**Hotel delivery robot: product brief**

**Who and why**
- Hotel groups want small orders taken from reception to the room at any hour. They run the robots themselves and pay for every repair.
- Staff load it; it drives, calls the lift, and lets the guest take the goods.

**Goals**
- 3,000 robots a year. A mid-priced product: repair cost counts as much as purchase price.
- Carries 10 kg in at least 15 litres, reached between 500 and 1,000 mm above the floor.
- 1 m/s; 8 hours on a charge.

**Size and mass**
- At most 550 mm across, 1,100 mm high and 45 kg empty.

**Floors**
- Carpet and tile. Slopes to 5°: it drives, stops and parks there, also with the power off.
- Lift sills with a 10 mm step and a 30 mm gap.

**People**
- Stops before a stair edge from full speed on the level, fully loaded.
- A touch of 40 N low down, from any side, stops it.
- The goods stay locked in until released, also without power.
- Access opens within 4 s and presses a trapped hand with 50 N at most.
- Hands lean on the top or pull at the front with 50 N; nothing may break.
- Its state is visible from all round.
- A spilt 330 ml can stays with the goods.

**Must work with**
- Our 24 V, 5 A dock: two contacts on the centre line, 122 and 142 mm above the floor, and an infrared beacon at 178 mm.
- The hotel's Wi-Fi, and the lift gateway at 433 MHz.

**Service**
- The hotel's technician changes the battery on site with hand tools.

**Our shop**
- Own assembly and test hall, with regional suppliers for castings, pressings, machining, plastics, printed parts, sheet metal, rubber, extrusions, springs, wiring and electronics.

## Design

**What the corridor asks of the drive**

At the limits the robot weighs 45 + 10 = 55 kg. On a 5° slope gravity takes 55 × 9.81 × sin 5° = 47 N; rolling on carpet adds about 16 N. With 165 mm wheels that is 63 × 0.0825 / 2 = 2.6 N m each, and 1 m/s is 116 rpm.

A 6.5 inch hub servo gives 8 N m and 190 rpm. A smaller motor with gearbox and belt would also do, but adds wearing parts that the hotel pays for. So the motors sit in the wheels.

**A round tower, heavy at the foot**

Two driven wheels turn the robot on the spot. A square body 482 mm wide would sweep 682 mm doing so; a round one sweeps its own 482 mm. I choose round, with the bin above and everything heavy below.

The base plate is 8 mm steel, which takes tapped holes and keeps the centre of mass low. The 24 V, 30 Ah pack lies on it between the wheels.

**Keeping the tyres on the floor**

Four castors and two drive wheels fixed to one plate would leave the tyres hanging over a dip. So each side gets a rocker of 8 mm S355 steel, with the drive wheel behind its pivot and a castor ahead. The rear castors stay on the plate.

The pivot is 75 mm ahead of the axle and 52 mm behind the trailing castor's contact. A free rocker therefore gives the tyre only 52 / 127 = 41% of the pivot's load. Moving the pivot back raises that share, but also moves back the point on which the body stands, and it nods sooner.

I keep the pivot and add a spring behind it. Wire of 2.5 mm, 12.5 mm mean diameter and 5 coils gives 40.75 N/mm. Squeezed from 26.5 to 23 mm it pushes with 143 N at 21 mm, or 3.0 N m. That takes 14 N off each rear castor and 16 N off each front one, so each tyre gains about 30 N. More preload would let the rear castors lift in a stop.

The 75 mm castors sink 37.5 − √(37.5² − 15²) = 3 mm into a 30 mm gap. Their hoods end 28 mm above the floor, so a 10 mm step meets the tread.

**A door that never enters the corridor**

A hinged door would swing towards the guest. A drawer that carries 10 kg out by 250 mm adds 25 N m towards tipping. Instead the door is a sector of the round body and turns 100° inside the shell.

A 60 rpm gear motor drives it 9:1 through a 20-tooth brass pinion and an acetal sector. That is 40° a second, or 2.5 s. The motor's 0.5 N m becomes 4.5 N m: 22 N at the door's 201 mm radius, and 40 N at its innermost top edge, 112 mm out.

The door hangs on a steel carrier and a hub with two 6001 bearings. A stay ties its top to a second pivot on the bin's roof, so a pull is held at both ends. A sprung solenoid pin locks the shut door without current.

**Seeing edges and feeling shins**

A planar lidar looks out of a recess in the light ring. A depth camera sits behind the dark window below the door. Sensors that look straight down beside the wheels would warn too late at 1 m/s. Two laser rangers therefore look forward and down through the window's tips, and meet the floor 430 mm ahead of the front castors. With 50 ms of delay and 1.72 m/s² a stop takes 50 + 291 = 341 mm.

The whole skirt is the bumper. It floats on four rubber mounts, 11 N/mm together, and a ribbon switch runs round the base plate. The 1.5 mm of travel and the switch's own 5 N come to about 22 N; I allow for 25 N.

**Frame and covers at 3,000 a year**

- **Covers.** Thermoformed covers would need trimming and glued-in bosses. At this volume I mould them, with bosses and ribs included. Shells and cap are painted ABS, the skirt is tougher PC-ABS and the door dark polycarbonate. Walls have 0.6° of draft.
- **Plates and brackets.** These are laser cut and bent, so a changed hole needs no new tool. Decks are 3 mm aluminium; the battery's parts are 1.5 mm galvanised steel.
- **Posts.** Six equal lengths of 20 × 20 profile carry the bin's deck and the head.
- **Rocker blocks, forks and axle clamps.** They are sawn from extruded bars that already have their section, then drilled and reamed in jigs. Dowels and diamond pins locate them.

**Power, stop and wiring**

At an average of 60 W a 20 Ah pack would last 8 h only while it is new. So the pack has 42 cells of 5 Ah, seven in series and six abreast, and holds 24 × 30 = 720 Wh, or 12 h. In six staggered rows the cells take 117 × 165 × 70 mm of its 130 × 180 × 88 mm case. Two nickel-plated pads at the rear meet the dock's contacts, and two infrared sensors find its beacon.

The stop button has two normally closed contacts. One cuts door motor and lock; the other trips the wheel driver's quick stop. The motor relay and the brake relays drop 0.6 s later, when a robot on the level has all but stopped. The brake relays then short the motors through rectifiers. The release button opens these shorts, so that the robot can be pushed.

Power and signal trunks climb the rear posts, outside the door's sweep. The head joins the body by two plugs behind the bin. The aerials stick inside the plastic cap.

**Building and repairing it**

Each rocker is built on the bench with its wheel and lowered on to its pins. Battery, driver and boards follow, then the deck with its posts, the door drive, the bin, the wired head, the front panel, and last the skirt and shells.

For a battery change the rear shell comes off with six screws, the hatch with four and the strap with four. Nothing is mounted on the hatch. The pack is unplugged, lifted by its handles and taken out between the rear rails.

**Check against the brief**

- Size: met, 482 mm of 550 across and under 980 mm of 1,100 high.
- Mass: estimated at 40 kg without the brakes called for below; to be weighed with them.
- Bin: met. About 0.072 m² × 0.23 m is 16.5 litres against 15, behind a lip 627 mm high and under a roof at about 850 mm. The 10 kg load is to be tested.
- Speed and climbing: met on motor torque and speed; grip on the slope is to be tested.
- Parking at 5°: met with power. **Missed without it:** the shorted motors only drag, and the robot creeps. Each drive wheel must get a spring-applied friction brake that holds more than 47 × 0.0825 / 2 = 1.94 N m, with a hand release for pushing, at the price of another wearing part; room must be made for it, as under 9 mm lie between hub and axle clamp. Loss of power at full speed is to be tested, as 55 × 1.86 × 0.0825 / 2 = 4.2 N m a wheel, shorted motor included, lifts the laden rear castors.
- Sill: to be tested. I estimate that a laden start against the step needs a friction of about 0.55; if the tyres grip less on tile, they need a softer tread.
- Stair edge: 341 mm against 430 mm on paper; to be tested. The laden rear castors lift at an estimated 1.86 m/s², so the margin is small. Down a 5° ramp gravity takes 9.81 × sin 5° = 0.86 m/s² of the 1.72, and at the 0.86 m/s² that are left the stop grows to 631 mm, so the controller drives down the slopes on its map at 0.75 m/s at most, which takes 38 + 327 = 365 mm. Backwards it may only creep.
- Touch: about 25 N against 40 N; to be tested.
- Door: 2.5 s against 4 s is met. The 40 N holds only while the door's driver limits the motor's current, and the moving door's impact adds to it; to be tested, like the unpowered lock.
- 50 N on the top or at the front: to be tested, for tipping as well as for breakage.
- Visible state: met by the ring of light, which runs right round; across the front it is 6 mm high, with the lit recess behind it.
- Spilt can: on the level the lip holds over 0.6 litres, and a sealing washer under the head of each of the four screws closes the holes in the bin's floor; to be tested. **Missed nose down at 5°:** the 12 mm lip keeps back 12 / tan 5° = 137 mm of liquid, at most 260 × 137 × 12 / 2 mm³ = 0.21 litres. It must rise until it holds the whole can there.
- Running time: met on paper without the brakes. Worn to 80% the pack still holds 576 Wh, or 9.6 h. The 60 W is an estimate, to be measured. Over 8 h that leaves 576 / 8 − 60 = 12 W for the brakes, and they must not draw more: each further watt would need 8 / (24 × 0.8) = 0.42 Ah, and forks, driver and power board leave the pack no width or length to grow.
- Dock: heights met, with the pads at 122 and 142 mm and the beacon's sensors at 178 mm. A full charge through the robot's two diodes, Wi-Fi and lift radio: to be tested. Full cells need 7 × 4.2 = 29.4 V, which a flat 24 V can't give. The buyer must say at what voltage the dock charges; if at 24 V, the robot needs a step-up converter, which it lacks.
- Battery change: met, with hand tools. The pack is 94 mm high with its handles and passes between rails 106 mm apart.
- Cost: not costed; price and repairs must be, before release.

One more weak spot is the spring's price. An estimated forward push of 22 N at 0.9 m lifts a first wheel of the empty robot. It does not fall at that point, but it does nod. A push of 50 N there makes 45 N m, against about 40 × 9.81 × 0.127 = 50 N m that hold it upright before it nods if its centre of mass lies on the axis, so the margin against tipping is thin. With its centre of mass at an estimated 270 mm, a robot that has nodded through the rockers' 6° keeps only 43 N m and would fall.

So an aluminium foot under the base plate at front and rear catches it, 202 mm from the axis and 17 mm above the floor. The front one lands at about 10°, just before the bumper's rim would, and there the robot resists with 40 × 9.81 × 0.156 = 61 N m. With the leading castors sunk in the 30 mm gap the feet still clear a 10 mm step, by 4 mm forwards and 2 mm backwards. A sudden pull brings the robot down on its foot with a swing and may still throw it over; to be tested. The swing's energy must be worked out first; if the feet don't hold it, the centre of mass must come down.

The brakes and the higher lip called for above are not in the model that follows yet; release waits for them.

design.py (build123d, millimetres) builds the pieces and their assembly, and ends with product, the parts list, where each made piece names the folder of its shop programs. Its other words: bodies: what moves as one, the first standing still; joins: how the copies of a body hold; joints: a tree, each at 0 in the pose drawn; after: joints that move first; stops: copies that meet at the end of a range; couples: gears, screws, belts and cables; rolls: how it runs on the floor; springs: their two ends; order: each copy with the way it comes from, and how far; show: about six seconds of the product at work; along: threaded on before the wire is fixed; bends: pressed aside as the other moves; in_place: wound, tied or threaded where it sits; carries: the load of its use; yearly: how many are made in a year; spec: the ratings, loads, sizes and flows of such a product; drives: what moves each axis; tools: tool points with their payload; harnesses: wires and cables with their ends, holds and runs, cut to length; tolerances: datums, sizes and fits that matter, by piece. Part 1 of 5:

FILE: design.py
"""Hotel delivery robot: a round tower on two hub motors, with one cargo bin behind a turning door.

The front is -y and the robot's left +x. Bearings round the tower count from the front toward the left.
"""

import functools
import math

from build123d import *


UP = (Align.CENTER, Align.CENTER, Align.MIN)
DOWN = (Align.CENTER, Align.CENTER, Align.MAX)
SIDES = (1, -1)
CLEAR = {3: 3.4, 4: 4.5, 5: 5.5, 6: 6.6, 8: 9}  # ISO 273 clearance holes
PITCH = {3: 0.5, 4: 0.7, 5: 0.8, 6: 1, 8: 1.25}

# Mouldings
WALL = 3
DRAFT, SHUT_OFF = 0.6, 3  # on walls, and where the mould's halves shut on each other
CORNER = WALL / 2  # the radius of inside corners between walls
LAND = 0.6  # where a wall would run out to a feather edge
BOSS_D, BOSS_HOLE = 8.4, 3.4  # for 4.2 thread-forming screws
RIB_ROOT, RIB_TIP, RIB_H = 2, 1.3, 9

# Skirt and bottom rim
SKIRT_R, SKIRT_TOP = 241, 211
SKIRT_KNEE = 140
SKIRT_FOOT_R, SKIRT_FOOT = 231, 38
SKIRT_SEAM_W, SKIRT_SEAM_DEPTH = 1.2, 0.5
SONAR_Z, SONAR_PORT = 122, (30, 22)
RANGER_Z, RANGER_PORT = 160, 12
PAD_Z, PAD_WINDOW = 132, (76, 42)
DOCK_X, DOCK_Z, SWITCH_PORT = 25, 178, 26  # two docking sensors at the back, with the main switch between them
# The whole skirt is the bumper. It floats on four rubber mounts, 11 N/mm in all, and about 25 N from any side lay its wall on the ribbon switch round the base plate.
SKIRT_MOUNTS = [(sx * 176, sy * 104) for sy in (-1, 1) for sx in SIDES]
MOUNT_D, MOUNT_H, MOUNT_PLATE, MOUNT_STUD, MOUNT_NUT = 10, 15, 1, 10, (6.2, 5)
MOUNT_HOLE = 5.5  # leaves room to centre the skirt on shims
SKIRT_RIBS = [*SKIRT_MOUNTS[:2], (146, 50), (-146, 50), (0, 175)]  # their outer ends
WELL_D, WELL_FLOOR, WELL_DRAFT = 11, 4, 2
RIM_R, RIM_LOW, RIM_WALL = 232.5, 24, 2
HEM_R, HEM_T = RIM_R - RIM_WALL, 2.5  # the skirt's hem, inside the rim
RIBBON_W, RIBBON_T, RIBBON_BEAD = 7, 1.5, (3, 1)  # the bump switch, 1.5 inside the skirt's wall
RIBBON_END, RIBBON_BLOCK = 203, (10, 8, 8)  # the bearing and size of its socket
CLIFFS, CLIFF_PORT = [(s * x, y) for x, y in ((172, -130), (56, 204)) for s in SIDES], 20  # they look down ahead of each tyre, and behind for docking

# Light ring: at the front it is a recess, out of which the lidar looks
RING_R, RING_LOW, RING_TOP, RING_T, RING_ARC = 237, 213, 233.5, 3, 359.6
CARRIER_R, CARRIER_TOP, CARRIER_WALL, CARRIER_ARC = 216.5, 216, 2, 88
CARRIER_SCREW_R, CARRIER_SCREW_BEARING = 223, 28
LED_Z, LED_W, LED_COUNT, LED_GAP = 212.8, 6, 84, 315  # the strip's ends meet at the bearing LED_GAP
SLIT_LOW, SLIT_TOP, SLIT_END_Y = CARRIER_TOP + RING_T, 240, -130  # 1 clear of the lidar's window above and below, over 195 degrees
RECESS_WALL_X, RECESS_WALL_TOP = (42, 185), 250

# Body shells
SHELL_WALL = 4
SHELL_FOOT_R, SHELL_FOOT = 236, 234.5
WAIST_R, WAIST_Z = 209.5, 540
SEAM, LAP = 0.3, 5
SEAM_LUGS, SEAM_LUG, SEAM_PLAY = (550, 595, 720, 770, 820), (3, 50), 0.2  # heights, and depth behind the tongue and length
RIB_ARC, FRONT_RIBS, REAR_RIBS = 90, (270, 320), (270, 410, 480)
TOP_SLOPE = 14
LEDGE_Z, LEDGE_BLEND = 877, 50
BEVEL_Y, BEVEL_Z, BEVEL_R = -141, 760, 1110
BEVEL_END = 675  # above it, the bevel is only the wall's edge
STRIP_W, STRIP_T, STRIP_LOW, STRIP_TOP, STRIP_BEARING = 28, 1.5, 400, 755, 90
SERVICE_Z, SERVICE_WINDOW = 884, (100, 44)
HEAD_WELLS = [(s * 76, 880) for s in SIDES]  # where the rear shell is screwed to the head plate
VENT_Z, VENT_SLOT, VENT_PITCH = 350, (44, 4), 11
SPEAKER_X, SPEAKER_Z, GRILLE_SLOT = 23, 820, (32, 4)

# Front panel and sensor window
SILL_Z, SILL_R = 615, 202.5
PANEL_FOOT, PANEL_FOOT_R = 340, 200
PANEL_LAP, PANEL_GAP = 12, 0.4
SMILE_W, SMILE_TOP, SMILE_LOW, SMILE_ARCH, SMILE_TIP = 158, 447, 403, 3, 5
SMILE_FLANGE, SMILE_FLANGE_T, PANE_SINK, PANE_T = 6, 1.5, 0.5, 2
PANEL_SCREWS = [(sx * 66, z) for sx in SIDES for z in (480, 535)]

# Top cap and screen
TOP_Z, CAP_STEP, CAP_EDGE = 922, 5, 7
CREST_R, CREST_H, DISH_H = 168, 4.5, -1
CAP_FOOT_Z, CAP_FOOT_SLOPE = 843, 20
CAP_REST_X, CAP_REST_L = 197.5, 46  # ledges in the front shell, for a hand that leans on the cap
MOUTH_R, MOUTH_HALF, MOUTH_CORNER, MOUTH_LIP = 134, 46, 10, 2.6
MOUTH_Z, MOUTH_LIP_LOW = TOP_Z - 10, 850  # where its draft starts, and where its lip ends
HORN_FOOT, HORN_BEVEL = 793, 22  # a slim bevel on each side of the opening lets the parting line lean
SCREEN_Y, SCREEN_Z, SCREEN_SLOPE = 78, 957, 12
SCREEN_WINDOW = (168, 112)
PLINTH, PLINTH_CORNER, PLINTH_FLARE = (196, 138), 9, 22
CAP_SCREW_X, CAP_SCREW_Y = 72, (-38, 158)
PINHOLE_D, PINHOLE_Y, PINHOLE_R, PINHOLE_BEARINGS = 2.5, -48, 35, (-60, 0, 60)

# Door
DOOR_HALF, DOOR_TRAVEL, DOOR_GAP = 48, 100, 3
DOOR_LEAD = 6  # the closing edge reaches so many degrees further, and still fills the slot beside the bin when open
DOOR_R, DOOR_SHOULDER_R, DOOR_SHOULDER_Z, DOOR_BLEND = 201, 193, 874, 28
DOOR_LIP_R, DOOR_LIP_Z = 112, 889
APRON_R, APRON_LOW = 196, 590
DOOR_SCREW_Z, DOOR_SCREWS = 599, [(-100, -148), (-32, -176), (32, -176), (100, -148)]
TONGUE_Y, STAY_SCREWS, STAY_END, STAY_EYE = -92, [(s * 32, -101) for s in SIDES], 5.5, 11  # a stay ties the door's top to the upper pivot
STAY_Z = DOOR_LIP_Z - WALL + 0.1  # under the tongue, which rises by its draft
PIVOT_D, PIVOT_L, PIVOT_Z, INSERT = 6, 10, 878, (6, 6)  # ISO 7379 shoulder screw in an M5 heat-set insert
BUSH_D, BUSH_OVERSIZE, BUSH_L, BUSH_FLANGE = 8, 0.06, 4, (12, 1)  # in an H7 seat

# Bin
BIN_W, BIN_H, BIN_BACK, BIN_CORNER, BIN_DRAFT = 260, 232, 115, 22, 1
BIN_MOUTH_R, BIN_MOUTH_LEAN = 187, 1.8  # at the sill; the mouth follows the door
BIN_Z = SILL_Z - WALL
BIN_LEGS, SHELF_NUT = [(-95, -57), (-85, 85), (85, 85)], (95, -57)  # no leg stands where the door's carrier passes
BIN_SCREWS, ROOF_HOLE = [*BIN_LEGS, SHELF_NUT], 10  # a driver reaches each screw through a plugged hole in the roof
SEAL_WASHER = (4.3, 9, 0.8)  # bore, diameter and thickness; with the screw's head it is as high as the mat
FRAME_HALF, FRAME_LOW, FRAME_TOP, FRAME_LIP = 58, 608, 850, 12  # the lip keeps cans and 0.6 litres of spilt drink in the bin
FRAME_OPENING, FRAME_RIB, FRAME_RIB_ARC = 260, ((201, 790), (196, 849)), 0.8  # a rib, by radius and height, closes the pocket that the door shuts into
SHELF_W, SHELF_BACK, SHELF_R = 224, 100, 165
BAFFLE_R, BAFFLE_FOOT, BAFFLE_WALL, BAFFLE_HALF = 128, 14, 3, 54  # keeps fingers from over the bin
BAFFLE_PAD, BAFFLE_BOSS, BAFFLE_DRAFT = 44, 12, 1  # for the door's upper pivot
MAT, MAT_T, MAT_Y = (212, 240), 3, -22
BRUSH, BRUSH_BEARING, BRUSH_Z = (8.5, 6, 220), 47, 735  # height, width and length of the strips that wipe the door's inside
SILL_BRUSH_H, SILL_BRUSH_W, SILL_BRUSH_Z, SILL_BRUSH_HALF = {1: 4, -1: 4.75}, 5, 611.5, 45  # two rows of pile meet in the slot that the door's apron runs in

# Wheels and castors
WHEEL_D, WHEEL_W, TRACK = 165, 45, 360  # 6.5 inch hub servo
AXLE_Z = WHEEL_D / 2
AXLE_D, AXLE_FLAT, AXLE_END, AXLE_BORE = 16, 7.5, 66, 9  # the flat from the axis, the end from the wheel's middle
DRUM_R, MAGNET_R, STATOR_R, STACK_W, SLOTS, MAGNETS = 64, 53, 52.5, 24, 27, 30
HUB_BEARING, HUB_BEARING_X = (20, 32, 7), 14  # 6804
FRONT_CASTOR, REAR_CASTOR = (64, -146), (102, 126)  # as far out as they can swivel inside the rim
CASTORS = [(s * x, y) for x, y in (FRONT_CASTOR, REAR_CASTOR) for s in SIDES]
CASTOR_H, CASTOR_D, CASTOR_W, CASTOR_TREAD, CASTOR_TRAIL, CASTOR_ROOM = 90, 75, 48, 16, 19, 128
CASTOR_SWING = 8  # a front castor moves so far to and fro with its rocker
CASTOR_LIP = 28  # the hood ends so far above the floor, so that a sill meets the treads
CASTOR_PLATE, CASTOR_PLATE_T, CASTOR_HOLES = 42, 4, 32
TILT_FEET, TILT_FOOT_D, TILT_FOOT_Z, TILT_FOOT_ROOM = [(0, s * 193.5) for s in (-1, 1)], 18, 17, 30  # they catch the nodding robot before its rim lands, and clear a 10 mm step

# Frame
PLATE_R, PLATE_T, PLATE_Z = 231, 8, CASTOR_H  # thick enough to tap, and it keeps the centre of mass low
PLATE_TOP = PLATE_Z + PLATE_T
PILLAR_D, PILLAR_L = 12, 106
PILLARS = [(s * x, y) for x, y in ((140, -128), (137, 95), (108, -174), (108, 174)) for s in SIDES]
SHEET, THIN = 3, 2  # aluminium decks and brackets; flanges of the bought units
DECK_R, DECK_Z = 228, PLATE_TOP + PILLAR_L
DECK_TOP = DECK_Z + SHEET
HATCH_Y, HATCH, HATCH_COVER = 10, (146, 248), (160, 260)  # over the battery and the fuses; nothing is mounted on it
HATCH_SCREWS, HATCH_EAR = [(sx * 82, sy * 90) for sy in (-1, 1) for sx in SIDES], 7
HATCH_TOP = DECK_TOP + SHEET
POST, POST_L, POST_CORE, POST_LIP = 20, 350, 4.2, 1.6  # 20 x 20 profile with slot 6
POST_SLOT = [(3.1, POST / 2), (3.1, POST / 2 - POST_LIP), (5.5, POST / 2 - POST_LIP), (5.5, 6.7), (2.8, 4)]
POST_X, POST_Y = 115, 95
LOWER_POSTS = [(sx * POST_X, sy * POST_Y) for sy in (-1, 1) for sx in SIDES]
END_THREAD, END_DRILL = 12, 16  # tapped ends of posts, pillars and legs
BIN_DECK_R, BIN_DECK_Z = 188, DECK_TOP + POST_L
BIN_DECK_TOP = BIN_DECK_Z + SHEET
LEG_D, LEG_L = 10, BIN_Z - SHEET - BIN_DECK_TOP
RAIL_Y, RAIL_H, RAIL_HOLE = POST_Y + POST / 2 + SHEET, 30, 7
RAILS = {"Lower": ((290, 337), 176), "Upper": ((520, 473), 158)}  # heights, front and rear, and x of the shells' screws; a driver passes the rear rails
CLOSE_HOLE = 4.2  # M4 screws through drilled posts set the height of rails and head
GROMMET, SMALL_GROMMET = (30, 24, 36), (12, 8, 16)  # hole, bore, flange
DECK_GROMMETS, BIN_DECK_GROMMETS, LOCK_GROMMET = [(95, 150), (-95, 150), (-140, 128), (-170, -90)], [(45, 134), (-45, 134)], (-30, 108)

# Suspension: on each side a rocker carries the drive wheel and the front castor, and the frame stands on its pivot.
# So the tyres take their share of every load, and all six wheels bear against tipping. A preloaded spring behind the pivot presses the tyre down for grip.
ROCKER_X, ROCKER_Y, ROCKER_Z, ROCKER_SWING = 110, -75, 113, 6  # the pivot, and the degrees each way
ROCKER_W, ROCKER_ROOM, ROCKER_PAD = 44, 3.5, 2  # its neck, the gap to the base plate, and its margin round clamp and castor
ROCKER_PIN, ROCKER_BUSH, ROCKER_FLANGE, ROCKER_PLAY = 10, (12, 15), (18, 1), 0.6  # the bushes sit in one H7 bore
FORK_W, FORK_L, FORK_ROOF, FORK_TOP = 80, 68, 20, 27  # roof and top above the pivot
FORK_GAP, FORK_DROP = ROCKER_W + 2 * ROCKER_FLANGE[1] + ROCKER_PLAY, ROCKER_Z - PLATE_TOP
FORK_HOLES, FORK_DOWELS, BLOCK_HOLES = (66, 52), [(s * 33, -s * 14) for s in SIDES], (26, 48)
CUSHION, CUSHION_Y, CUSHION_GROOVE = (40, 12, 10), -21, 18  # 45 Shore A: it adds 7 N m against a nod by the end of the swing
SPRING_WIRE, SPRING_D, SPRING_COILS, SPRING_FREE, SPRING_L = 2.5, 15, 5, 26.5, 23  # 143 N as fitted, and still pressed at both ends of the swing
SPRING_Y, SPRING_SEAT, SPRING_POCKET = 21, (16, 3), 20  # behind the pivot; a seat holds each end, and the wider pocket lets it bend
SPRING_Z = FORK_ROOF + SPRING_SEAT[1] - SPRING_L
DOWEL_D, DOWEL_L, DOWEL_DEPTH, DOWEL_SEAT, DOWEL_HOLE, PIN_OVERSIZE, SLIP = 4, 16, 12, 3.98, 4.05, 0.01, 0.03  # m6 pins: pressed into the steel, sliding in the aluminium
DIAMOND_LAND, DIAMOND_W = 0.8, 3  # the second pin of each pair is a diamond, which lets the holes' distances differ by 0.11
PIN_POSITION, PLATE_PIN_POSITION = 0.06, 0.09  # the zones that the pins' holes lie in
CLAMP_X, CLAMP_W, CLAMP_L, CLAMP_H = 133, 30, 45, 27
CLAMP_GAP, CLAMP_PLAY, CLAMP_PIN_PITCH = 0.5, 0.6, 32
CLAMP_HOLES = (16, 26)  # close beside the axle, as the screws bend the rocker over its flat; they are tightened to 4 N m
CABLE_WAY = (54, 70), (91, -5)  # in the base plate, for the motor's lead: size and place; the tray's bend covers its inner edge

# Battery
BATTERY, BATTERY_HANDLE, BATTERY_HANDLE_X = (130, 180, 88), (16, 110, 6), 42
TRAY_T, TRAY_L, TRAY_LIP, STRAP_W, STRAP_HOLES = 1.5, 224, 82, 40, (22, 208)
TRAY_CORNER = (40, 70)  # the walls' corners are cut off so long and so high, clear of the cables that turn round the pack
FOAM_T, FOAM_SQUEEZE = 6, 2

# Brackets at the skirt's ports
PORT_Y, PORT_FOOT_Y, PORT_SCREW_Y = 224, 199, 207
SONAR_BRACKET, CHARGE_BRACKET, PORT_SCREW_X = (44, 174), (90, 196), 13  # width, and height of the top
SONAR, RANGER, CLIFF = (16, 19, 20), (8, 11, 20), (12, 15, 20)  # thread, head, length behind the head
MAIN_SWITCH, MAIN_SWITCH_TAB, MAIN_SWITCH_TABS = (20, 23, 18), 8, [(-4.5, 0), (4.5, 0)]  # body, bezel, depth
SENSOR_NOSE = 8.5
INSULATOR, INSULATOR_T, INSULATOR_HOLES = (90, 40), 4, 78
PAD, PAD_T, PAD_PITCH, PAD_STUDS = (66, 12), 2, 20, 36

# Door drive
MODULE, PINION_TEETH, SECTOR_TEETH, BACKLASH = 1, 20, 180, 0.1  # the sector is part of a wheel of 180 teeth
SECTOR_HALF, SECTOR_W, SECTOR_IN, SECTOR_RIM, SECTOR_WEB = 56, 8, 71, 86, 2.5
SECTOR_SCREW_R, SECTOR_SCREWS, SECTOR_GATE_D = 78, (-48, -16, 16, 48), 3
PINION_BEARING, PINION_R = 50, MODULE * (PINION_TEETH + SECTOR_TEETH) / 2 + 0.2  # with room for the cut holes' scatter
PINION_HUB, PINION_HUB_L, PINION_W, MOTOR_SHAFT = 16, 7, 9, 6
MOTOR_D, MOTOR_L, MOTOR_OFF, MOTOR_RING, MOTOR_BOSS = 37, 55, 7, 31, 12  # 37 mm gear motor
BEARING, BEARING_SEAT, SPINDLE_D = (12, 28, 8), 27.98, 11.98  # 6001 in an N7 seat, sliding on the spindle
SPINDLE_FOOT, SPINDLE_COLLAR, SPINDLE_PILOT = (24, 3), (16, 5), (10, 2.5)  # diameter and height
CLIP_GROOVE = (11.5, 1.1)  # DIN 471
HUB_Z, HUB_D, HUB_L, HUB_BORE = BIN_DECK_TOP + SPINDLE_COLLAR[1], 36, 28, 24
HUB_FLANGE, HUB_FLANGE_T, HUB_FLANGE_TOP, HUB_SCREW_R = 58, 5, 17, 24
DOOR_CARRIER_Z = HUB_Z + HUB_FLANGE_TOP
SPOKE_W, TAB_W, TAB_TOP, FAN_R = 70, 20, 25, 86
FLAG_R, FLAG_W, FLAG_DROP = 123.5, 8, 16.5
CATCH_R, CATCH_SPAN, CATCH_SKEW, CATCH_DROP = 90, (-4, 40), 27, 19  # a skewed flange: the bolt rides up it, 24 degrees at most, and drops behind its end
DOOR_STOP_R, STOP_PIN_D, STOP_PIN_SHOULDER, STOP_PIN_L = 120, 14, 20, 30
STOP_PIN_NECK, BUFFER_D, BUFFER_L, BUFFER_GRIP = 8, 18, 9, 0.3
SWITCH_HOLES = 19
LOCK_Y, LOCK_TIP_Y, LOCK_AXIS, LOCK_PIN, LOCK_STROKE, LOCK_HOLES = 119, 91, 8, 5.5, 10, 15
CHAMFER = 0.5

# Electronics: centre, size, and spacing of the screws
BOARD_T, BOARD_EDGE, BOARD_CORNER, STANDOFF_L, STANDOFF_HOLE = 1.6, 4.5, 3, 8, (8, 11)
BOARDS = {"Power board": (180, 76), "Brake board": (72, 68), "Motion board": (110, 70), "Door board": (90, 56), "Head board": (80, 50)}
POWER_BOARD_Y, MOTION_BOARD_X, DOOR_BOARD_Y, HEAD_BOARD_Y = 152, -140, 50, -22
BOARD_PROPS = {"Power board": [(31, -10), (-29, -23)]}  # more standoffs, where fuses and heavy plugs are pushed in
DRIVER_Y, DRIVER, DRIVER_HOLES = -150, (120, 72, 30), (132, 50)
DRIVER_LIFT, DRIVER_FOOT, DRIVER_FOOT_HOLES = 14, 66, (40, 50)  # its bracket holds it over the rockers
COMPUTER_X, COMPUTER, COMPUTER_HOLES = 140, (130, 110, 46), (142, 94)
LIDAR_Y, LIDAR_D, LIDAR_H, LIDAR_BASE, LIDAR_HOLES = -160, 76, 39, 20, 44
LIDAR_Z = (SLIT_LOW + SLIT_TOP - LIDAR_BASE - LIDAR_H) / 2
LEVEL_Y, LEVEL_HOLES, LEVEL_RING = -157, (84, 66), (10, 5)  # four screws draw its plate up against rubber rings, and so level the scan
FAN_Y, FAN, FAN_T, FAN_BORE, FAN_HOLES = 174, 60, 15, 57, 50
FRONT_BRACKET_Y, FRONT_BRACKET_W, FRONT_BRACKET_KNEE, FRONT_BRACKET_SCREWS = -172, 150, 462, [(s * 60, -138) for s in SIDES]
FRONT_BRACKET_FLANGE, FRONT_BRACKET_FOOT_Z = 43, 402  # its foot is screwed to the front posts
# Two laser rangers look down through the window's tips. They meet the floor 430 ahead of the front castors and 60 outside the tyres; a laden stop from 1 m/s takes 340.
EDGE_TILT, EDGE_SPLAY, EDGE_KNEE, EDGE_REACH, EDGE_FOLD, EDGE_OUT = 50, 20, 504.5, 26, 14, 16.5
EDGE_STEM, EDGE_WING, EDGE_SCREW_Z, BEAM_X, BEAM_WINDOW = 20, 24, (516, 540), 43.5, (16, 28)
CAMERA_TILT, CAMERA_DROP = 20, 22  # under the knee; it sees the floor from 0.33 m ahead of the skirt
CAMERA, CAMERA_HOLES, LENS_PITCH, HOOD_WALL = (90, 25, 25), 45, 25, 2

# Head
HEAD_W, HEAD_FRONT_Y, HEAD_BACK_Y, HEAD_LOW, HEAD_FOOT_Z = 170, -50, 176, 792, (895, 930)
UPPER_POST_X, UPPER_POST_Y, HEAD_SCREW_Z = 58, HEAD_BACK_Y - SHEET - POST / 2, (826, 896)
UPPER_POSTS = [(s * UPPER_POST_X, UPPER_POST_Y) for s in SIDES]
POST_HOLES = sorted({z - DECK_TOP for heights, _ in RAILS.values() for z in (*heights, FRONT_BRACKET_FOOT_Z)} | {z - BIN_DECK_TOP for z in HEAD_SCREW_Z})
GLASS, GLASS_T, GASKET_T, GASKET_SQUEEZE = (180, 124), 2, 3, 1
SCREEN_CASE, SCREEN_HOLES, SCREEN_POST_L = (168, 110, 14), (150, 84), 20
HEAD_DROP = WALL + GASKET_T - GASKET_SQUEEZE + GLASS_T + SCREEN_CASE[2] + SCREEN_POST_L
BUTTON_D, BUTTON_X, BUTTON_THREAD, BUTTON_DEPTH, BUTTON_TAB = 16, 36, 12, 26, 6
BUTTON_PLATE, BUTTON_PLATE_HOLES = (104, 68), (88, 56)  # on standoffs, so that the stop's head stands 8 proud of the shell
BUTTON_Y = HEAD_BACK_Y + STANDOFF_L + SHEET
PUSH_TABS, TWIN_TABS = [(-4, 0), (4, 0)], [(-4, 3.2), (4, 3.2), (-4, -3.2), (4, -3.2)]
SPEAKER, SPEAKER_CUT, SPEAKER_HOLES, SPEAKER_DEPTH = 40, 37, 33, 18
AERIAL_T, AERIALS = 0.5, {"Wi-Fi aerial": ((40, 10), 130, 920), "Mobile aerial": ((96, 21), 225, 922), "Lift aerial": ((88, 40), 265, 884)}  # size, bearing and height in the cap
TIE_MOUNT, TRAY_TIES = (16, 16, 5), [(-20, 138, 90), (60, 168, 0), (-60, 168, 0)]  # y, z and turn
SONAR_TIE_Z = 142
DECK_TIES = [(-136, -68, -55), (-96, 64, 0), (-156, 86, 0), (-176, 86, 0), (-140, -108, 20), (-56, 162, 110), (140, 124, 50), (92, -118, -20)]  # x, y and turn

# Standard parts
HEADS = {"ISO4762": {5: (8.5, 5), 6: (10, 6)}, "ISO7380": {4: (7.6, 2.2), 5: (9.5, 2.75)}, "ISO7045": {3: (5.6, 2.4)}, "ISO10642": {4: (8.96, 2.48)},
         "TAPPING": {2.9: (5.5, 2.4), 4.2: (8, 3.5)}}
CLINCH_HOLE, COUNTERSINK = 5.4, 9  # for M4 clinch nuts and M4 countersunk heads
SET_SCREW_L, PIN_SCREW_L, STUD_HOLE, STUD_L, WASHER_T, PAD_NUT_H, RING_TERMINAL_T = 5, 8, 3, 12, 1.6, 2.4, 0.8

# Sockets of the bought units, in their own coordinates: plug, mouth, way out, way along the pins
FRONT, BACK, LEFT, RIGHT, ABOVE, BELOW = (0, -1, 0), (0, 1, 0), (1, 0, 0), (-1, 0, 0), (0, 0, 1), (0, 0, -1)
PLUGS = {"XT60": (15.8, 8.3, 8), "MR30": (12.2, 6, 6), "JST VH 2": (8.4, 9, 7), "JST GH 3": (5.4, 4.6, 3), "USB-A": (13, 5.5, 12), "USB-C": (9, 3.4, 6.5), "RJ45": (11.9, 6.9, 13), "U.FL": (3.2, 3.2, 0.8),
         **{f"JST XH {n}": (2.5 * n + 2.8, 6.2, 5) for n in range(2, 9)}, **{f"JST PH {n}": (2 * n + 2.3, 5, 4.5) for n in range(2, 13)}}
SOCKETS = {
    "Battery": {"out": ("XT60", (38, BATTERY[1] / 2, 72), BACK, LEFT), "data": ("JST PH 3", (-48, BATTERY[1] / 2, 78), BACK, LEFT)},
    "Servo driver": {"supply": ("XT60", (0, 22, DRIVER[2]), ABOVE, LEFT), "can": ("JST XH 3", (-45, -24, DRIVER[2]), ABOVE, LEFT), "stop": ("JST XH 2", (45, -24, DRIVER[2]), ABOVE, LEFT),
                     **{f"{kind} {s}": (plug, (s * 45, y, DRIVER[2]), ABOVE, LEFT) for s in SIDES for kind, plug, y in (("phases", "MR30", -4), ("encoder", "JST PH 7", 16))}},
    "Computer": {"supply": ("JST VH 2", (COMPUTER[0] / 2, -15, 14), LEFT, BACK), "net": ("RJ45", (COMPUTER[0] / 2, -38, 24), LEFT, BACK),
                 "lidar": ("JST XH 4", (-COMPUTER[0] / 2, 42, 14), RIGHT, BACK), "link": ("JST XH 3", (-COMPUTER[0] / 2, 44, 28), RIGHT, BACK),
                 "camera": ("USB-A", (-COMPUTER[0] / 2, -10, 14), RIGHT, BACK)},
    "Lidar": {"out": ("JST XH 4", (0, LIDAR_D / 2 + 2, 10), BACK, LEFT)},
    "Depth camera": {"out": ("USB-C", (0, 0, 0), BELOW, LEFT)},
    "Sonar": {"out": ("JST PH 3", (0, 0, -SONAR[2]), BELOW, LEFT)},
    "Infrared sensor": {"out": ("JST GH 3", (0, 0, -RANGER[2]), BELOW, LEFT)},
    "Cliff sensor": {"out": ("JST PH 3", (0, 0, -CLIFF[2]), BELOW, LEFT)},
    "Edge sensor": {"out": ("JST PH 3", (0, 0, -CLIFF[2]), BELOW, LEFT)},
    "Bump switch": {"out": ("JST PH 2", (0, RIBBON_BLOCK[1] / 2 - PLATE_R, PLATE_TOP + RIBBON_BLOCK[2]), ABOVE, LEFT)},
    "Door motor": {"out": ("JST PH 6", (0, -MOTOR_OFF - 11, -MOTOR_L - 10), BELOW, LEFT)},
    "End switch": {"out": ("JST PH 3", (0, 0, -6), BELOW, BACK)},
    "Screen computer": {"supply": ("JST XH 2", (-55, 38, -SCREEN_CASE[2]), BELOW, LEFT), "net": ("RJ45", (55, 38, -SCREEN_CASE[2]), BELOW, LEFT),
                        "board": ("JST PH 10", (0, 38, -SCREEN_CASE[2]), BELOW, LEFT), "wifi": ("U.FL", (32, 38, -SCREEN_CASE[2]), BELOW, LEFT),
                        "mobile": ("U.FL", (-32, 38, -SCREEN_CASE[2]), BELOW, LEFT)},
}

# The nets of the boards' plugs, from pin 1 on
CAN_BUS, SENSED = ["CANH", "CANL", "GND"], ["STOP", "VSW", "VMOT", "CHARGE", "QUICK"]
POWER_LINK = ["+12V", "+5V", "GND", "ENABLE", *[net + "_SENSE" for net in SENSED]]
DOOR_SUPPLY, BRAKE_COILS = ["VTRUNK", "STOP", "GND"], ["HOLD", "BRAKE_N"]
LEFT_LOOP, RIGHT_LOOP = ["DRAG1_P", "DRAG1_N"], ["DRAG2_P", "DRAG2_N"]
HEAD_LINK = ["+12V_HEAD", "GND", "BUTTON", "GND", "VTRUNK", "STOP", "VTRUNK", "QUICK", *LEFT_LOOP, *RIGHT_LOOP]
PINOUTS = {
    "Power board": {"J1": ["GND", "BAT"], "J2": ["GND", "VMOT"], "J3": ["CHARGE", "GND"], "J4": ["+12V_PC", "GND"], "J5": POWER_LINK,
                    "J6": HEAD_LINK, "J7": [*LEFT_LOOP, *BRAKE_COILS, "QUICK", "GND"], "J8": RIGHT_LOOP + BRAKE_COILS, "J9": DOOR_SUPPLY},
    "Brake board": {"J1": ["DRIVE_U", "DRIVE_V", "DRIVE_W", None], "J2": ["PHASE_U", "PHASE_V", "PHASE_W"], "J3": ["DRAG_P", "DRAG_N", *BRAKE_COILS]},
    "Motion board": {"J1": POWER_LINK, "J2": CAN_BUS + [net for signal in ("ECHO", "IR_FRONT", "CLIFF1", "CLIFF2") for net in ("+5V", signal, "GND")], "J3": ["TXD", "RXD", "GND", None],
                     "J4": [net for signal in ("DOCK_LEFT", "DOCK_RIGHT", "CLIFF3", "CLIFF4") for net in ("+5V", signal, "GND")] + ["BUMP", "GND"],
                     "J5": ["+12V", "LIGHT", "GND"], "J6": ["+12V", "FAN"], "J7": CAN_BUS, "J8": CAN_BUS, "J9": ["+5V", "EDGE_LEFT", "GND", "+5V", "EDGE_RIGHT", "GND"]},
    "Door board": {"J1": DOOR_SUPPLY, "J2": CAN_BUS, "J3": ["MOTOR_A", "+3V3", "HALL_A", "HALL_B", "GND", "MOTOR_B"], "J4": ["+5V", "SHUT", "GND", "+5V", "OPEN", "GND"],
                   "J5": ["STOP", "LOCK"]},
    "Head board": {"J1": ["+5V", "GND", "AUDIO_L", "AUDIO_R", "GND", "SCK", "MOSI", "MISO", "NSS", "DIO0"], "J2": ["LEFT_P", "LEFT_N", "RIGHT_P", "RIGHT_N"]},
}


def tan(degrees):
    return math.tan(math.radians(degrees))


def polar(r, bearing):
    """x and y of the place at r from the tower's axis, so many degrees from the front."""
    return r * math.sin(math.radians(bearing)), -r * math.cos(math.radians(bearing))


def facing(origin, way):
    """A place whose z points along a level direction, with y up."""
    return Plane(origin, x_dir=Vector(0, 0, 1).cross(Vector(way)), z_dir=way).location


def meridian(bearing):
    """The upright plane through the tower's axis at a bearing: x is the radius, y the height."""
    return Plane((0, 0, 0), x_dir=(*polar(1, bearing), 0), z_dir=(*polar(1, bearing - 90), 0))


def nearest(shapes, points):
    """For each point, the one of the shapes that lies nearest to it."""
    return [shapes.sort_by_distance(Vector(point))[0] for point in points]


FLIP = Rot(180, 0, 0)
TOP = Pos(0, 0, TOP_Z) * Rot(TOP_SLOPE, 0, 0)
SCREEN = Pos(0, SCREEN_Y, SCREEN_Z) * Rot(SCREEN_SLOPE, 0, 0)
CAP_FOOT = Plane(Pos(0, 0, CAP_FOOT_Z) * Rot(CAP_FOOT_SLOPE, 0, 0))
BIN_BACK_WALL = Pos(0, BIN_BACK, BIN_Z) * Rot(-BIN_DRAFT, 0, 0)
BIN_ROOF = Plane(BIN_BACK_WALL * Pos(0, 0, BIN_H) * Rot(-BIN_DRAFT, 0, 0))
CAMERA_SEAT = facing((0, FRONT_BRACKET_Y, FRONT_BRACKET_KNEE), FRONT) * Rot(CAMERA_TILT, 0, 0) * Pos(0, -CAMERA_DROP)
EDGE_FACE = facing((0, FRONT_BRACKET_Y + SHEET, EDGE_KNEE), FRONT) * Rot(EDGE_TILT, 0, 0) * Pos(0, -EDGE_REACH)
EDGE_SEATS = [EDGE_FACE * Pos(s * EDGE_FOLD, 0) * Rot(0, s * EDGE_SPLAY, 0) * Pos(s * EDGE_OUT, 0) for s in SIDES]


# The skin: solid forms that the covers are cut from. "inset" gives the same form so much further in.


def tower_r(z):
    """Radius of the body above its waist."""
    return WAIST_R - (z - WAIST_Z) * tan(DRAFT)


@functools.cache
def tower(inset=0.0, low=SHELL_FOOT, high=1000):
    with BuildPart() as form:
        with BuildSketch(Plane.XZ):
            with BuildLine():
                side = Line((tower_r(high) - inset, high), (WAIST_R - inset, WAIST_Z))
                flare = TangentArc(side @ 1, (SHELL_FOOT_R - inset, SHELL_FOOT), tangent=side % 1)
                Polyline(flare @ 1, *([(SHELL_FOOT_R - inset, low)] if low < SHELL_FOOT else []), (0, low), (0, high), side @ 0)
            make_face()
        revolve(axis=Axis.Z)
    return form.part


@functools.cache
def cloak(inset=0.0):
    """What lies behind the U-shaped bevel and under the shoulder ledge: one side view, drawn right across."""
    y, z, far, sweep_angle = BEVEL_Y + inset, LEDGE_Z - inset, 320, 33
    with BuildPart() as form:
        with BuildSketch(Plane.YZ) as view:
            with BuildLine():
                bevel = CenterArc((BEVEL_Y - BEVEL_R, BEVEL_Z), BEVEL_R + inset, -sweep_angle, sweep_angle)
                Polyline(bevel @ 1, (y, z + y * tan(TOP_SLOPE)), (far, z + far * tan(TOP_SLOPE)), (far, (bevel @ 0).Y), bevel @ 0)
            make_face()
            fillet(view.vertices().sort_by(Axis.Y)[-2], LEDGE_BLEND - inset)
        extrude(amount=far, both=True)
    return form.part


@functools.cache
def chest(inset=0.0, high=700):
    """The cone of the sunken front panel."""
    top_r = PANEL_FOOT_R + (SILL_R - PANEL_FOOT_R) * (high - PANEL_FOOT) / (SILL_Z - PANEL_FOOT)
    with BuildPart() as form:
        with Locations((0, 0, PANEL_FOOT)):
            Cone(PANEL_FOOT_R - inset, top_r - inset, high - PANEL_FOOT, align=UP)
    return form.part


@functools.cache
def crown(inset=0.0):
    """The cap: a drum with a sloping, slightly dished top."""
    low, high, rim = 740, 1000, 215
    with BuildPart() as lid:
        with BuildSketch(Plane.YZ):
            with BuildLine():
                outer = TangentArc((CREST_R, CREST_H - inset), (rim, -2 - inset), tangent=(1, 0))
                inner = TangentArc((CREST_R, CREST_H - inset), (CREST_R - 14, CREST_H - 0.5 - inset), tangent=(-1, 0))
                dish = TangentArc((20, DISH_H - inset), inner @ 1, tangent=(1, 0))
                Polyline(dish @ 0, (0, DISH_H - inset), (0, -300), (300, -300), (300, -30), outer @ 1)
            make_face()
        revolve(axis=Axis.Z)
    with BuildPart() as form:
        with Locations(Location((0, 0, low), (0, 0, -90))):
            Cone(tower_r(low) - CAP_STEP - inset, tower_r(high) - CAP_STEP - inset, high - low, align=UP)
        add(TOP * Rot(0, 0, 180) * lid.part, mode=Mode.INTERSECT)
        side = form.faces().sort_by(SortBy.AREA)[-1]
        fillet([e for e in side.edges() if e.bounding_box().min.Z > low + 1], CAP_EDGE - inset)
    return form.part


@functools.cache
def plinth(inset=0.0):
    side = inset * (1 / math.cos(math.radians(PLINTH_FLARE)) - tan(PLINTH_FLARE))
    with BuildPart() as form:
        with BuildSketch(Plane(SCREEN).offset(-inset)):
            RectangleRounded(PLINTH[0] - 2 * side, PLINTH[1] - 2 * side, PLINTH_CORNER - side)
        extrude(amount=-30, taper=-PLINTH_FLARE)
        fillet(form.faces().sort_by(Axis(SCREEN))[-1].edges(), 4 - inset)
    return form.part


@functools.cache
def door_form(inset=0.0, half=DOOR_HALF, lip=DOOR_LIP_R, low=APRON_LOW, lead=0):
    """All that lies within the door's face, from the apron behind the panel to the lip under the cap."""
    rise = (DOOR_LIP_Z - DOOR_SHOULDER_Z) / (DOOR_SHOULDER_R - DOOR_LIP_R)
    with BuildPart() as form:
        with BuildSketch(meridian(-half - lead)) as section:
            shoulder = (DOOR_SHOULDER_R - inset, DOOR_SHOULDER_Z - inset + inset * rise)
            step = [(APRON_R - inset, SILL_Z + inset / 2), (DOOR_R - inset, SILL_Z + 4 + inset / 2)]
            Polygon((lip, low), (APRON_R - inset, low), *step, shoulder, (lip, DOOR_LIP_Z - inset + (DOOR_LIP_R - lip) * rise), align=None)
            fillet(nearest(section.vertices(), step), CORNER)
            fillet(section.vertices().sort_by_distance((*shoulder, 0))[0], DOOR_BLEND - inset)
        revolve(axis=Axis.Z, revolution_arc=2 * half + lead)
    return form.part


@functools.cache
def tub(inset=0.0, high=SKIRT_TOP):
    radius = lambda z: SKIRT_R - inset + (z - SKIRT_TOP) * tan(DRAFT)
    with BuildPart() as form:
        with BuildSketch(Plane.XZ) as section:
            with BuildLine():
                side = Line((radius(high), high), (radius(SKIRT_KNEE), SKIRT_KNEE))
                tuck = TangentArc(side @ 1, (SKIRT_FOOT_R - 0.8 * inset, SKIRT_FOOT + inset), tangent=side % 1)
                Polyline(tuck @ 1, (0, SKIRT_FOOT + inset), (0, high), side @ 0)
            make_face()
            fillet(section.vertices().sort_by_distance(tuck @ 1)[0], 5 - inset)
        revolve(axis=Axis.Z)
    return form.part


def u_bar(chest_inset, cloak_inset, high):
    """A bar along y. Its section is the U in which the panel's cone meets the bevel."""
    bulge = chest(chest_inset, high) - cloak(cloak_inset)
    with BuildPart() as form:
        extrude(Pos(0, PANEL_LAP) * bulge.faces().filter_by(GeomType.CYLINDER)[0], amount=100, dir=FRONT)
    return form.part


def peg(d, length, lean=DRAFT):
    """A drafted round along z that is d across at z = 0."""
    with BuildPart() as form:
        Cone(d / 2, d / 2 + length * tan(lean), length, align=UP)
    return form.part


def bosses(places, within):
    """Screw bosses that run from their faces at the places out to the form 'within', cored all the way."""
    length = 48
    with BuildPart() as form:
        with Locations(places):
            add(peg(BOSS_D, length))
            add(peg(BOSS_HOLE, length, -DRAFT), mode=Mode.SUBTRACT)
        add(within, mode=Mode.INTERSECT)
    return form.part


def shell_ribs(bearing, heights):
    """Level ribs inside the flared part of a shell, about a bearing."""
    with BuildPart() as ribs:
        with BuildSketch(meridian(bearing - RIB_ARC / 2)):
            for z in heights:
                flare = (SHELL_FOOT_R - tower_r(SHELL_FOOT)) * ((WAIST_Z - z) / (WAIST_Z - SHELL_FOOT)) ** 2
                root = tower_r(z) + flare - SHELL_WALL + 1
                Polygon((root, z - RIB_ROOT / 2), (root, z + RIB_ROOT / 2), (root - RIB_H, z + RIB_TIP / 2), (root - RIB_H, z - RIB_TIP / 2), align=None)
        revolve(axis=Axis.Z, revolution_arc=RIB_ARC)
    return ribs.part


def smile(grow=0.0):
    """The lens that two arcs through the window's tips enclose."""
    with BuildSketch(Plane.XZ) as outline:
        for rise, mode in ((SMILE_LOW - SMILE_TOP, Mode.ADD), (SMILE_ARCH, Mode.INTERSECT)):
            radius = (SMILE_W ** 2 / 4 + rise ** 2) / (2 * rise)
            with Locations((0, SMILE_TOP + rise - radius)):
                Circle(abs(radius) + grow, mode=mode)
        fillet(outline.vertices(), SMILE_TIP + grow)
    return outline.sketch


def service_recess(grow=0.0, start=0.0):
    """The funnel in the rear shell that leads to the buttons."""
    with BuildPart() as form:
        with BuildSketch(Plane(facing((0, BUTTON_Y + 0.5 + start, SERVICE_Z), BACK))):
            RectangleRounded(SERVICE_WINDOW[0] + 2 * grow, SERVICE_WINDOW[1] + 2 * grow, 12 + grow)
        extrude(amount=40, taper=-15)
    return form.part


def cap_rest(depth, lean=0):
    """A bar right across the tower, so deep under the face that the cap rests on."""
    rise = CAP_REST_L * tan(DRAFT)
    with BuildPart() as form:
        with BuildSketch(Plane.YZ):
            with Locations((0, CAP_FOOT_Z)):
                Polygon((0, 0), (-CAP_REST_L, rise), (-CAP_REST_L - depth * tan(lean), -depth - rise), (0, -depth), align=None)
        extrude(amount=300, both=True)
    return form.part


def bin_form(inset=0.0, length=BIN_BACK + BIN_MOUTH_R + 5):
    """The bin widens toward its mouth; it is tipped by its draft, so that the floor lies level."""
    back = BIN_BACK_WALL * facing((0, -inset, BIN_H / 2), FRONT)
    side = inset * (1 - tan(BIN_DRAFT))
    with BuildPart() as form:
        with BuildSketch(Plane(back)):
            RectangleRounded(BIN_W - 2 * side, BIN_H - 2 * side, BIN_CORNER - side)
        extrude(amount=length, taper=-BIN_DRAFT)
        fillet(form.faces().sort_by(Axis.Y)[-1].edges(), 14 - inset)
    return form.part


def mouth_r(z):
    """Radius of the bin's mouth."""
    return BIN_MOUTH_R - (z - SILL_Z) * tan(BIN_MOUTH_LEAN)


def on_roof(x, y):
    """The place on the bin's roof over a point of the plan."""
    return BIN_ROOF.shift_origin(Axis((x, y, 0), ABOVE)).location


def hem_r(z):
    """Radius of the drafted face that the rim is bonded to."""
    return HEM_R + (z - SKIRT_FOOT) * tan(DRAFT)


def seam_lugs():
    """Notched ribs inside the rear shell's edges; with its lip they make a groove for the front shell's tongue."""
    depth, length = SEAM_LUG
    with BuildPart() as lugs:
        with BuildSketch(Plane(facing((0, SEAM + 0.5, 0), BACK))):
            with Locations([(s * (tower_r(z) - SHELL_WALL), z) for z in SEAM_LUGS for s in SIDES]):
                Rectangle(2 * depth, RIB_TIP)
        extrude(amount=length, taper=-DRAFT)
        add(tower(SHELL_WALL - 1), mode=Mode.INTERSECT)
        for z in SEAM_LUGS:
            x, end = tower_r(z) - SHELL_WALL - SEAM_PLAY, LAP + SEAM
            with BuildSketch(Plane.XY.offset(z)):
                Polygon((x - 1, 0), (x + 3, 0), (x + 3, end), (x, end), (x - 0.1, end / 2), align=None)
                mirror(about=Plane.YZ)
            extrude(amount=RIB_ROOT, both=True, mode=Mode.SUBTRACT)
    return lugs.part


FRONT_SHELL_BOSSES = [facing((s * x, -RAIL_Y, z + RAIL_HOLE), FRONT) for (z, _), x in RAILS.values() for s in SIDES]
REAR_SHELL_WELLS = [facing((s * x, RAIL_Y, z - RAIL_HOLE), BACK) for (_, z), x in RAILS.values() for s in SIDES] + [facing((x, HEAD_BACK_Y, z), BACK) for x, z in HEAD_WELLS]
SKIRT_WELLS = [Pos(x, y, PLATE_Z - MOUNT_H) * FLIP for x, y in SKIRT_MOUNTS]
PANEL_BOSSES = [facing((x, FRONT_BRACKET_Y, z), FRONT) for x, z in PANEL_SCREWS]

DOOR_BOSSES = [facing((x, y, DOOR_SCREW_Z), FRONT) for x, y in DOOR_SCREWS]
CAP_BOSSES = [Pos(s * CAP_SCREW_X, y, z) for y, z in zip(CAP_SCREW_Y, HEAD_FOOT_Z) for s in SIDES]


def make_front_shell():
    with BuildPart() as ledges:
        add(cap_rest(RIB_ROOT) & tower(SHELL_WALL - 1))
        with BuildSketch(Plane(facing((0, -CAP_REST_L, CAP_FOOT_Z), BACK))):
            Rectangle(2 * CAP_REST_X, 20)
        extrude(amount=2 * CAP_REST_L, taper=-DRAFT, mode=Mode.SUBTRACT)
    with BuildPart() as shell:
        add(tower() & cloak())
        add(tower(SHELL_WALL, SHELL_FOOT - 5) & cloak(SHELL_WALL), mode=Mode.SUBTRACT)
        add(chest(-PANEL_GAP), mode=Mode.SUBTRACT)
        add(u_bar(-PANEL_GAP - LAND, 0, BEVEL_END), mode=Mode.SUBTRACT)
        with Locations((0, 0, BEVEL_END)):
            Cone(tower_r(BEVEL_END) - SHELL_WALL, tower_r(1000) - SHELL_WALL, 1000 - BEVEL_END, align=UP, mode=Mode.SUBTRACT)
        split(bisect_by=Plane.XZ.offset(-LAP))
        with BuildPart(mode=Mode.SUBTRACT):  # leaves a tongue that laps inside the rear shell
            Box(600, 50, 2000, align=(Align.CENTER, Align.MIN, Align.CENTER))
            add(tower(SHELL_WALL / 2 + 0.1, SHELL_FOOT - 5), mode=Mode.SUBTRACT)
        with BuildSketch(Plane.YZ):  # the lidar's slit
            Polygon((SLIT_END_Y, SHELL_FOOT - 1), (SLIT_END_Y - 1, SLIT_TOP), (-300, SLIT_TOP), (-300, SHELL_FOOT - 1), align=None)
        extrude(amount=300, both=True, mode=Mode.SUBTRACT)
        add(bosses(FRONT_SHELL_BOSSES, tower(SHELL_WALL / 2)))
        add(shell_ribs(0, FRONT_RIBS))
        add(ledges.part)
    return shell.part


def make_rear_shell():
    with BuildPart() as room:
        add(tower(SHELL_WALL, SHELL_FOOT - 5))
        add(service_recess(WALL), mode=Mode.SUBTRACT)
        with Locations(REAR_SHELL_WELLS):
            add(peg(WELL_D + 2 * WALL, 80, WELL_DRAFT), mode=Mode.SUBTRACT)
    with BuildPart() as shell:
        add(tower() & cloak())
        split(bisect_by=Plane.XZ.offset(-SEAM), keep=Keep.BOTTOM)
        add(room.part, mode=Mode.SUBTRACT)
        with BuildPart(mode=Mode.SUBTRACT):  # rebate for the front shell's tongue
            Box(600, 2 * (LAP + SEAM), 2000)
            add(tower(SHELL_WALL / 2 - 0.1, SHELL_FOOT - 5), mode=Mode.INTERSECT)
        add(service_recess(start=-1), mode=Mode.SUBTRACT)
        with Locations(REAR_SHELL_WELLS):
            Cylinder(CLEAR[4] / 2, 3 * WELL_FLOOR, mode=Mode.SUBTRACT)
            with Locations((0, 0, WELL_FLOOR)):
                add(peg(WELL_D, 80, WELL_DRAFT), mode=Mode.SUBTRACT)
        for z, slot, across, rows in ((VENT_Z, VENT_SLOT, VENT_SLOT[0] + 10, 6), (SPEAKER_Z, GRILLE_SLOT, 2 * SPEAKER_X, 3)):
            with BuildSketch(Plane(facing((0, tower_r(z) + 16, z), BACK))):
                with GridLocations(across, VENT_PITCH, 2, rows):
                    SlotOverall(*slot)
            extrude(amount=-34, taper=-1, mode=Mode.SUBTRACT)
        add(shell_ribs(180, REAR_RIBS))
        add(seam_lugs())
    return shell.part


def make_front_panel():
    with BuildPart() as panel:
        add(chest(0, SILL_Z))
        add(chest(WALL), mode=Mode.SUBTRACT)
        add(cloak(PANEL_LAP), mode=Mode.SUBTRACT)
        add(u_bar(WALL / 2, PANEL_LAP, BEVEL_END), mode=Mode.INTERSECT)  # blunts the edge that the shell hides
        extrude(smile(), amount=300, mode=Mode.SUBTRACT)
        add(bosses(PANEL_BOSSES, chest(WALL / 2)))
    return panel.part


def make_sensor_window():
    with BuildPart() as flange:
        extrude(smile(SMILE_FLANGE), amount=300)
        add(chest(WALL), mode=Mode.INTERSECT)
    with BuildPart() as hollow:  # leaves a thin pane
        extrude(smile(-PANE_T), amount=300)
        add(chest(PANE_SINK + PANE_T), mode=Mode.INTERSECT)
    with BuildPart() as window:
        extrude(smile(-0.2), amount=300)
        add(chest(PANE_SINK), mode=Mode.INTERSECT)
        add(flange.part)
        add([chest(WALL + SMILE_FLANGE_T), hollow.part], mode=Mode.SUBTRACT)
    return window.part


def make_camera_hood():
    """Built on the camera's face. It reaches to the pane, and shuts the projector's light off from both imagers."""
    with BuildPart() as hood:
        with BuildSketch():
            SlotOverall(*CAMERA[:2])
        extrude(amount=CAMERA[2], taper=DRAFT)
        with BuildSketch():
            SlotOverall(CAMERA[0] - 2 * HOOD_WALL, CAMERA[1] - 2 * HOOD_WALL)
            with GridLocations(LENS_PITCH, 0, 2, 1):
                Rectangle(HOOD_WALL, CAMERA[1], mode=Mode.SUBTRACT)
        extrude(amount=CAMERA[2], taper=-DRAFT, mode=Mode.SUBTRACT)
        add((CAMERA_SEAT * Pos(0, 0, CAMERA[2])).inverse() * chest(PANE_SINK + PANE_T), mode=Mode.INTERSECT)
    return hood.part


def make_side_strip():
    """Built on the +x side of the tower."""
    with BuildPart() as strip:
        with BuildSketch(Plane.YZ):
            with Locations((0, (STRIP_LOW + STRIP_TOP) / 2)):
                RectangleRounded(STRIP_W, STRIP_TOP - STRIP_LOW, 4)
        extrude(amount=300)
        add(tower(-STRIP_T), rotation=(0, 0, 180), mode=Mode.INTERSECT)
        add(tower(), rotation=(0, 0, 180), mode=Mode.SUBTRACT)
    return strip.part


def mouth(grow=0.0, lean=DRAFT, depth=150):
    """The door's opening in the cap, seen from above."""
    far = 300
    with BuildPart() as form:
        with BuildSketch(Plane.XY.offset(MOUTH_Z)) as plan:
            with BuildLine():
                edge = CenterArc((0, 0), MOUTH_R, -90 - MOUTH_HALF, 2 * MOUTH_HALF)
                Polyline(edge @ 1, polar(far, MOUTH_HALF), polar(far, -MOUTH_HALF), edge @ 0)
            make_face()
            fillet(plan.vertices().group_by(Axis.Y)[-1], MOUTH_CORNER)
            if grow:
                offset(amount=grow)
        extrude(amount=depth, dir=BELOW)
        draft(form.faces().sort_by(Axis.Z)[1:-1], Plane.XY.offset(MOUTH_Z), lean)
    return form.part


def horn_bevels(grow=0.0):
    """Two leaning bars, which bevel the outer edges of the door's opening."""
    foot = Rot(0, 0, MOUTH_HALF) * Pos((MOUTH_Z - HORN_FOOT) * tan(DRAFT) + grow, CAP_STEP - tower_r(HORN_FOOT), HORN_FOOT)
    with BuildPart() as form:
        with Locations(foot * Rot(-SHUT_OFF, -DRAFT, HORN_BEVEL)):
            Box(WALL, 5 * WALL, 2 * (TOP_Z - HORN_FOOT), align=(Align.MAX, Align.CENTER, Align.CENTER))
        mirror(about=Plane.YZ)
    return form.part


def make_top_cap():
    with BuildPart() as room:  # leaves a lip, which hangs from the opening's edge to just above the door
        add(crown(WALL))
        add(mouth(MOUTH_LIP, -DRAFT, MOUTH_Z - MOUTH_LIP_LOW), mode=Mode.SUBTRACT)
        fillet([e for e in room.edges(Select.NEW) if e.center().Z > MOUTH_LIP_LOW + 1], CORNER)
        add(door_form(-DOOR_GAP, 70).split(Plane.XY.offset(MOUTH_LIP_LOW - WALL)))
        add(plinth(WALL))
    with BuildPart() as cap:
        add(crown())
        add(plinth())
        fillet(cap.edges(Select.NEW), CORNER)
        split(bisect_by=CAP_FOOT)
        add(room.part, mode=Mode.SUBTRACT)
        add([mouth(), cap_rest(30, 15)], mode=Mode.SUBTRACT)
        add(horn_bevels(), mode=Mode.SUBTRACT)
        with BuildSketch(Plane(SCREEN).offset(2)):
            RectangleRounded(*SCREEN_WINDOW, 2)
        extrude(amount=WALL + 4, dir=BELOW, mode=Mode.SUBTRACT)
        with BuildSketch(Plane.XY.offset(TOP_Z)):
            with Locations((0, PINHOLE_Y)), Locations([polar(PINHOLE_R, bearing) for bearing in PINHOLE_BEARINGS]):
                Circle(PINHOLE_D / 2)
        extrude(amount=-40, mode=Mode.SUBTRACT)
        add(bosses(CAP_BOSSES, crown(WALL / 2)))
    return cap.part


def make_door(drilled=True):
    lean = (DOOR_LIP_R + TONGUE_Y) * tan(DRAFT)
    with BuildPart() as tongue:  # for the stay, under the cap
        with BuildSketch(Plane.YZ):
            Polygon((-DOOR_LIP_R, DOOR_LIP_Z - WALL), (TONGUE_Y, DOOR_LIP_Z - WALL + lean), (TONGUE_Y, DOOR_LIP_Z + lean), (-DOOR_LIP_R, DOOR_LIP_Z), align=None)
        extrude(amount=DOOR_LIP_R, both=True)
        Cylinder(DOOR_LIP_R, 2 * TOP_Z, mode=Mode.INTERSECT)
    with BuildPart() as door:
        add(door_form(lead=DOOR_LEAD))
        add(door_form(WALL, DOOR_HALF + 2, DOOR_LIP_R - 5, APRON_LOW - 5, DOOR_LEAD), mode=Mode.SUBTRACT)
        add(bosses(DOOR_BOSSES, door_form(WALL / 2)))
        add(tongue.part)
        if drilled:
            with Locations([(x, y, DOOR_LIP_Z) for x, y in STAY_SCREWS]):
                Hole(CLEAR[3] / 2, WALL)
    return door.part


def skirt_ports(way):
    """The openings in the skirt's front or back, as bars that run right through its wall; at the front with the seam down its middle."""
    with BuildPart() as form:
        if way == FRONT:
            with Locations((0, 0, SKIRT_FOOT + 2 * WALL)):
                Box(SKIRT_SEAM_W, SKIRT_R + 66, SKIRT_TOP - SKIRT_FOOT - 2 * WALL, align=(Align.CENTER, Align.MAX, Align.MIN))
            add(tub(SKIRT_SEAM_DEPTH, SKIRT_TOP + 5), mode=Mode.SUBTRACT)
        with BuildSketch(Plane(facing(Vector(way) * (SKIRT_R - 14), way))):
            with Locations([(0, RANGER_Z)] if way == FRONT else [(s * DOCK_X, DOCK_Z) for s in SIDES]):
                Circle(RANGER_PORT / 2)
            with Locations((0, SONAR_Z if way == FRONT else PAD_Z)):
                RectangleRounded(*(SONAR_PORT if way == FRONT else PAD_WINDOW), 6)
            if way == BACK:
                with Locations((0, DOCK_Z)):
                    Circle(SWITCH_PORT / 2)
        extrude(amount=80)
    return form.part
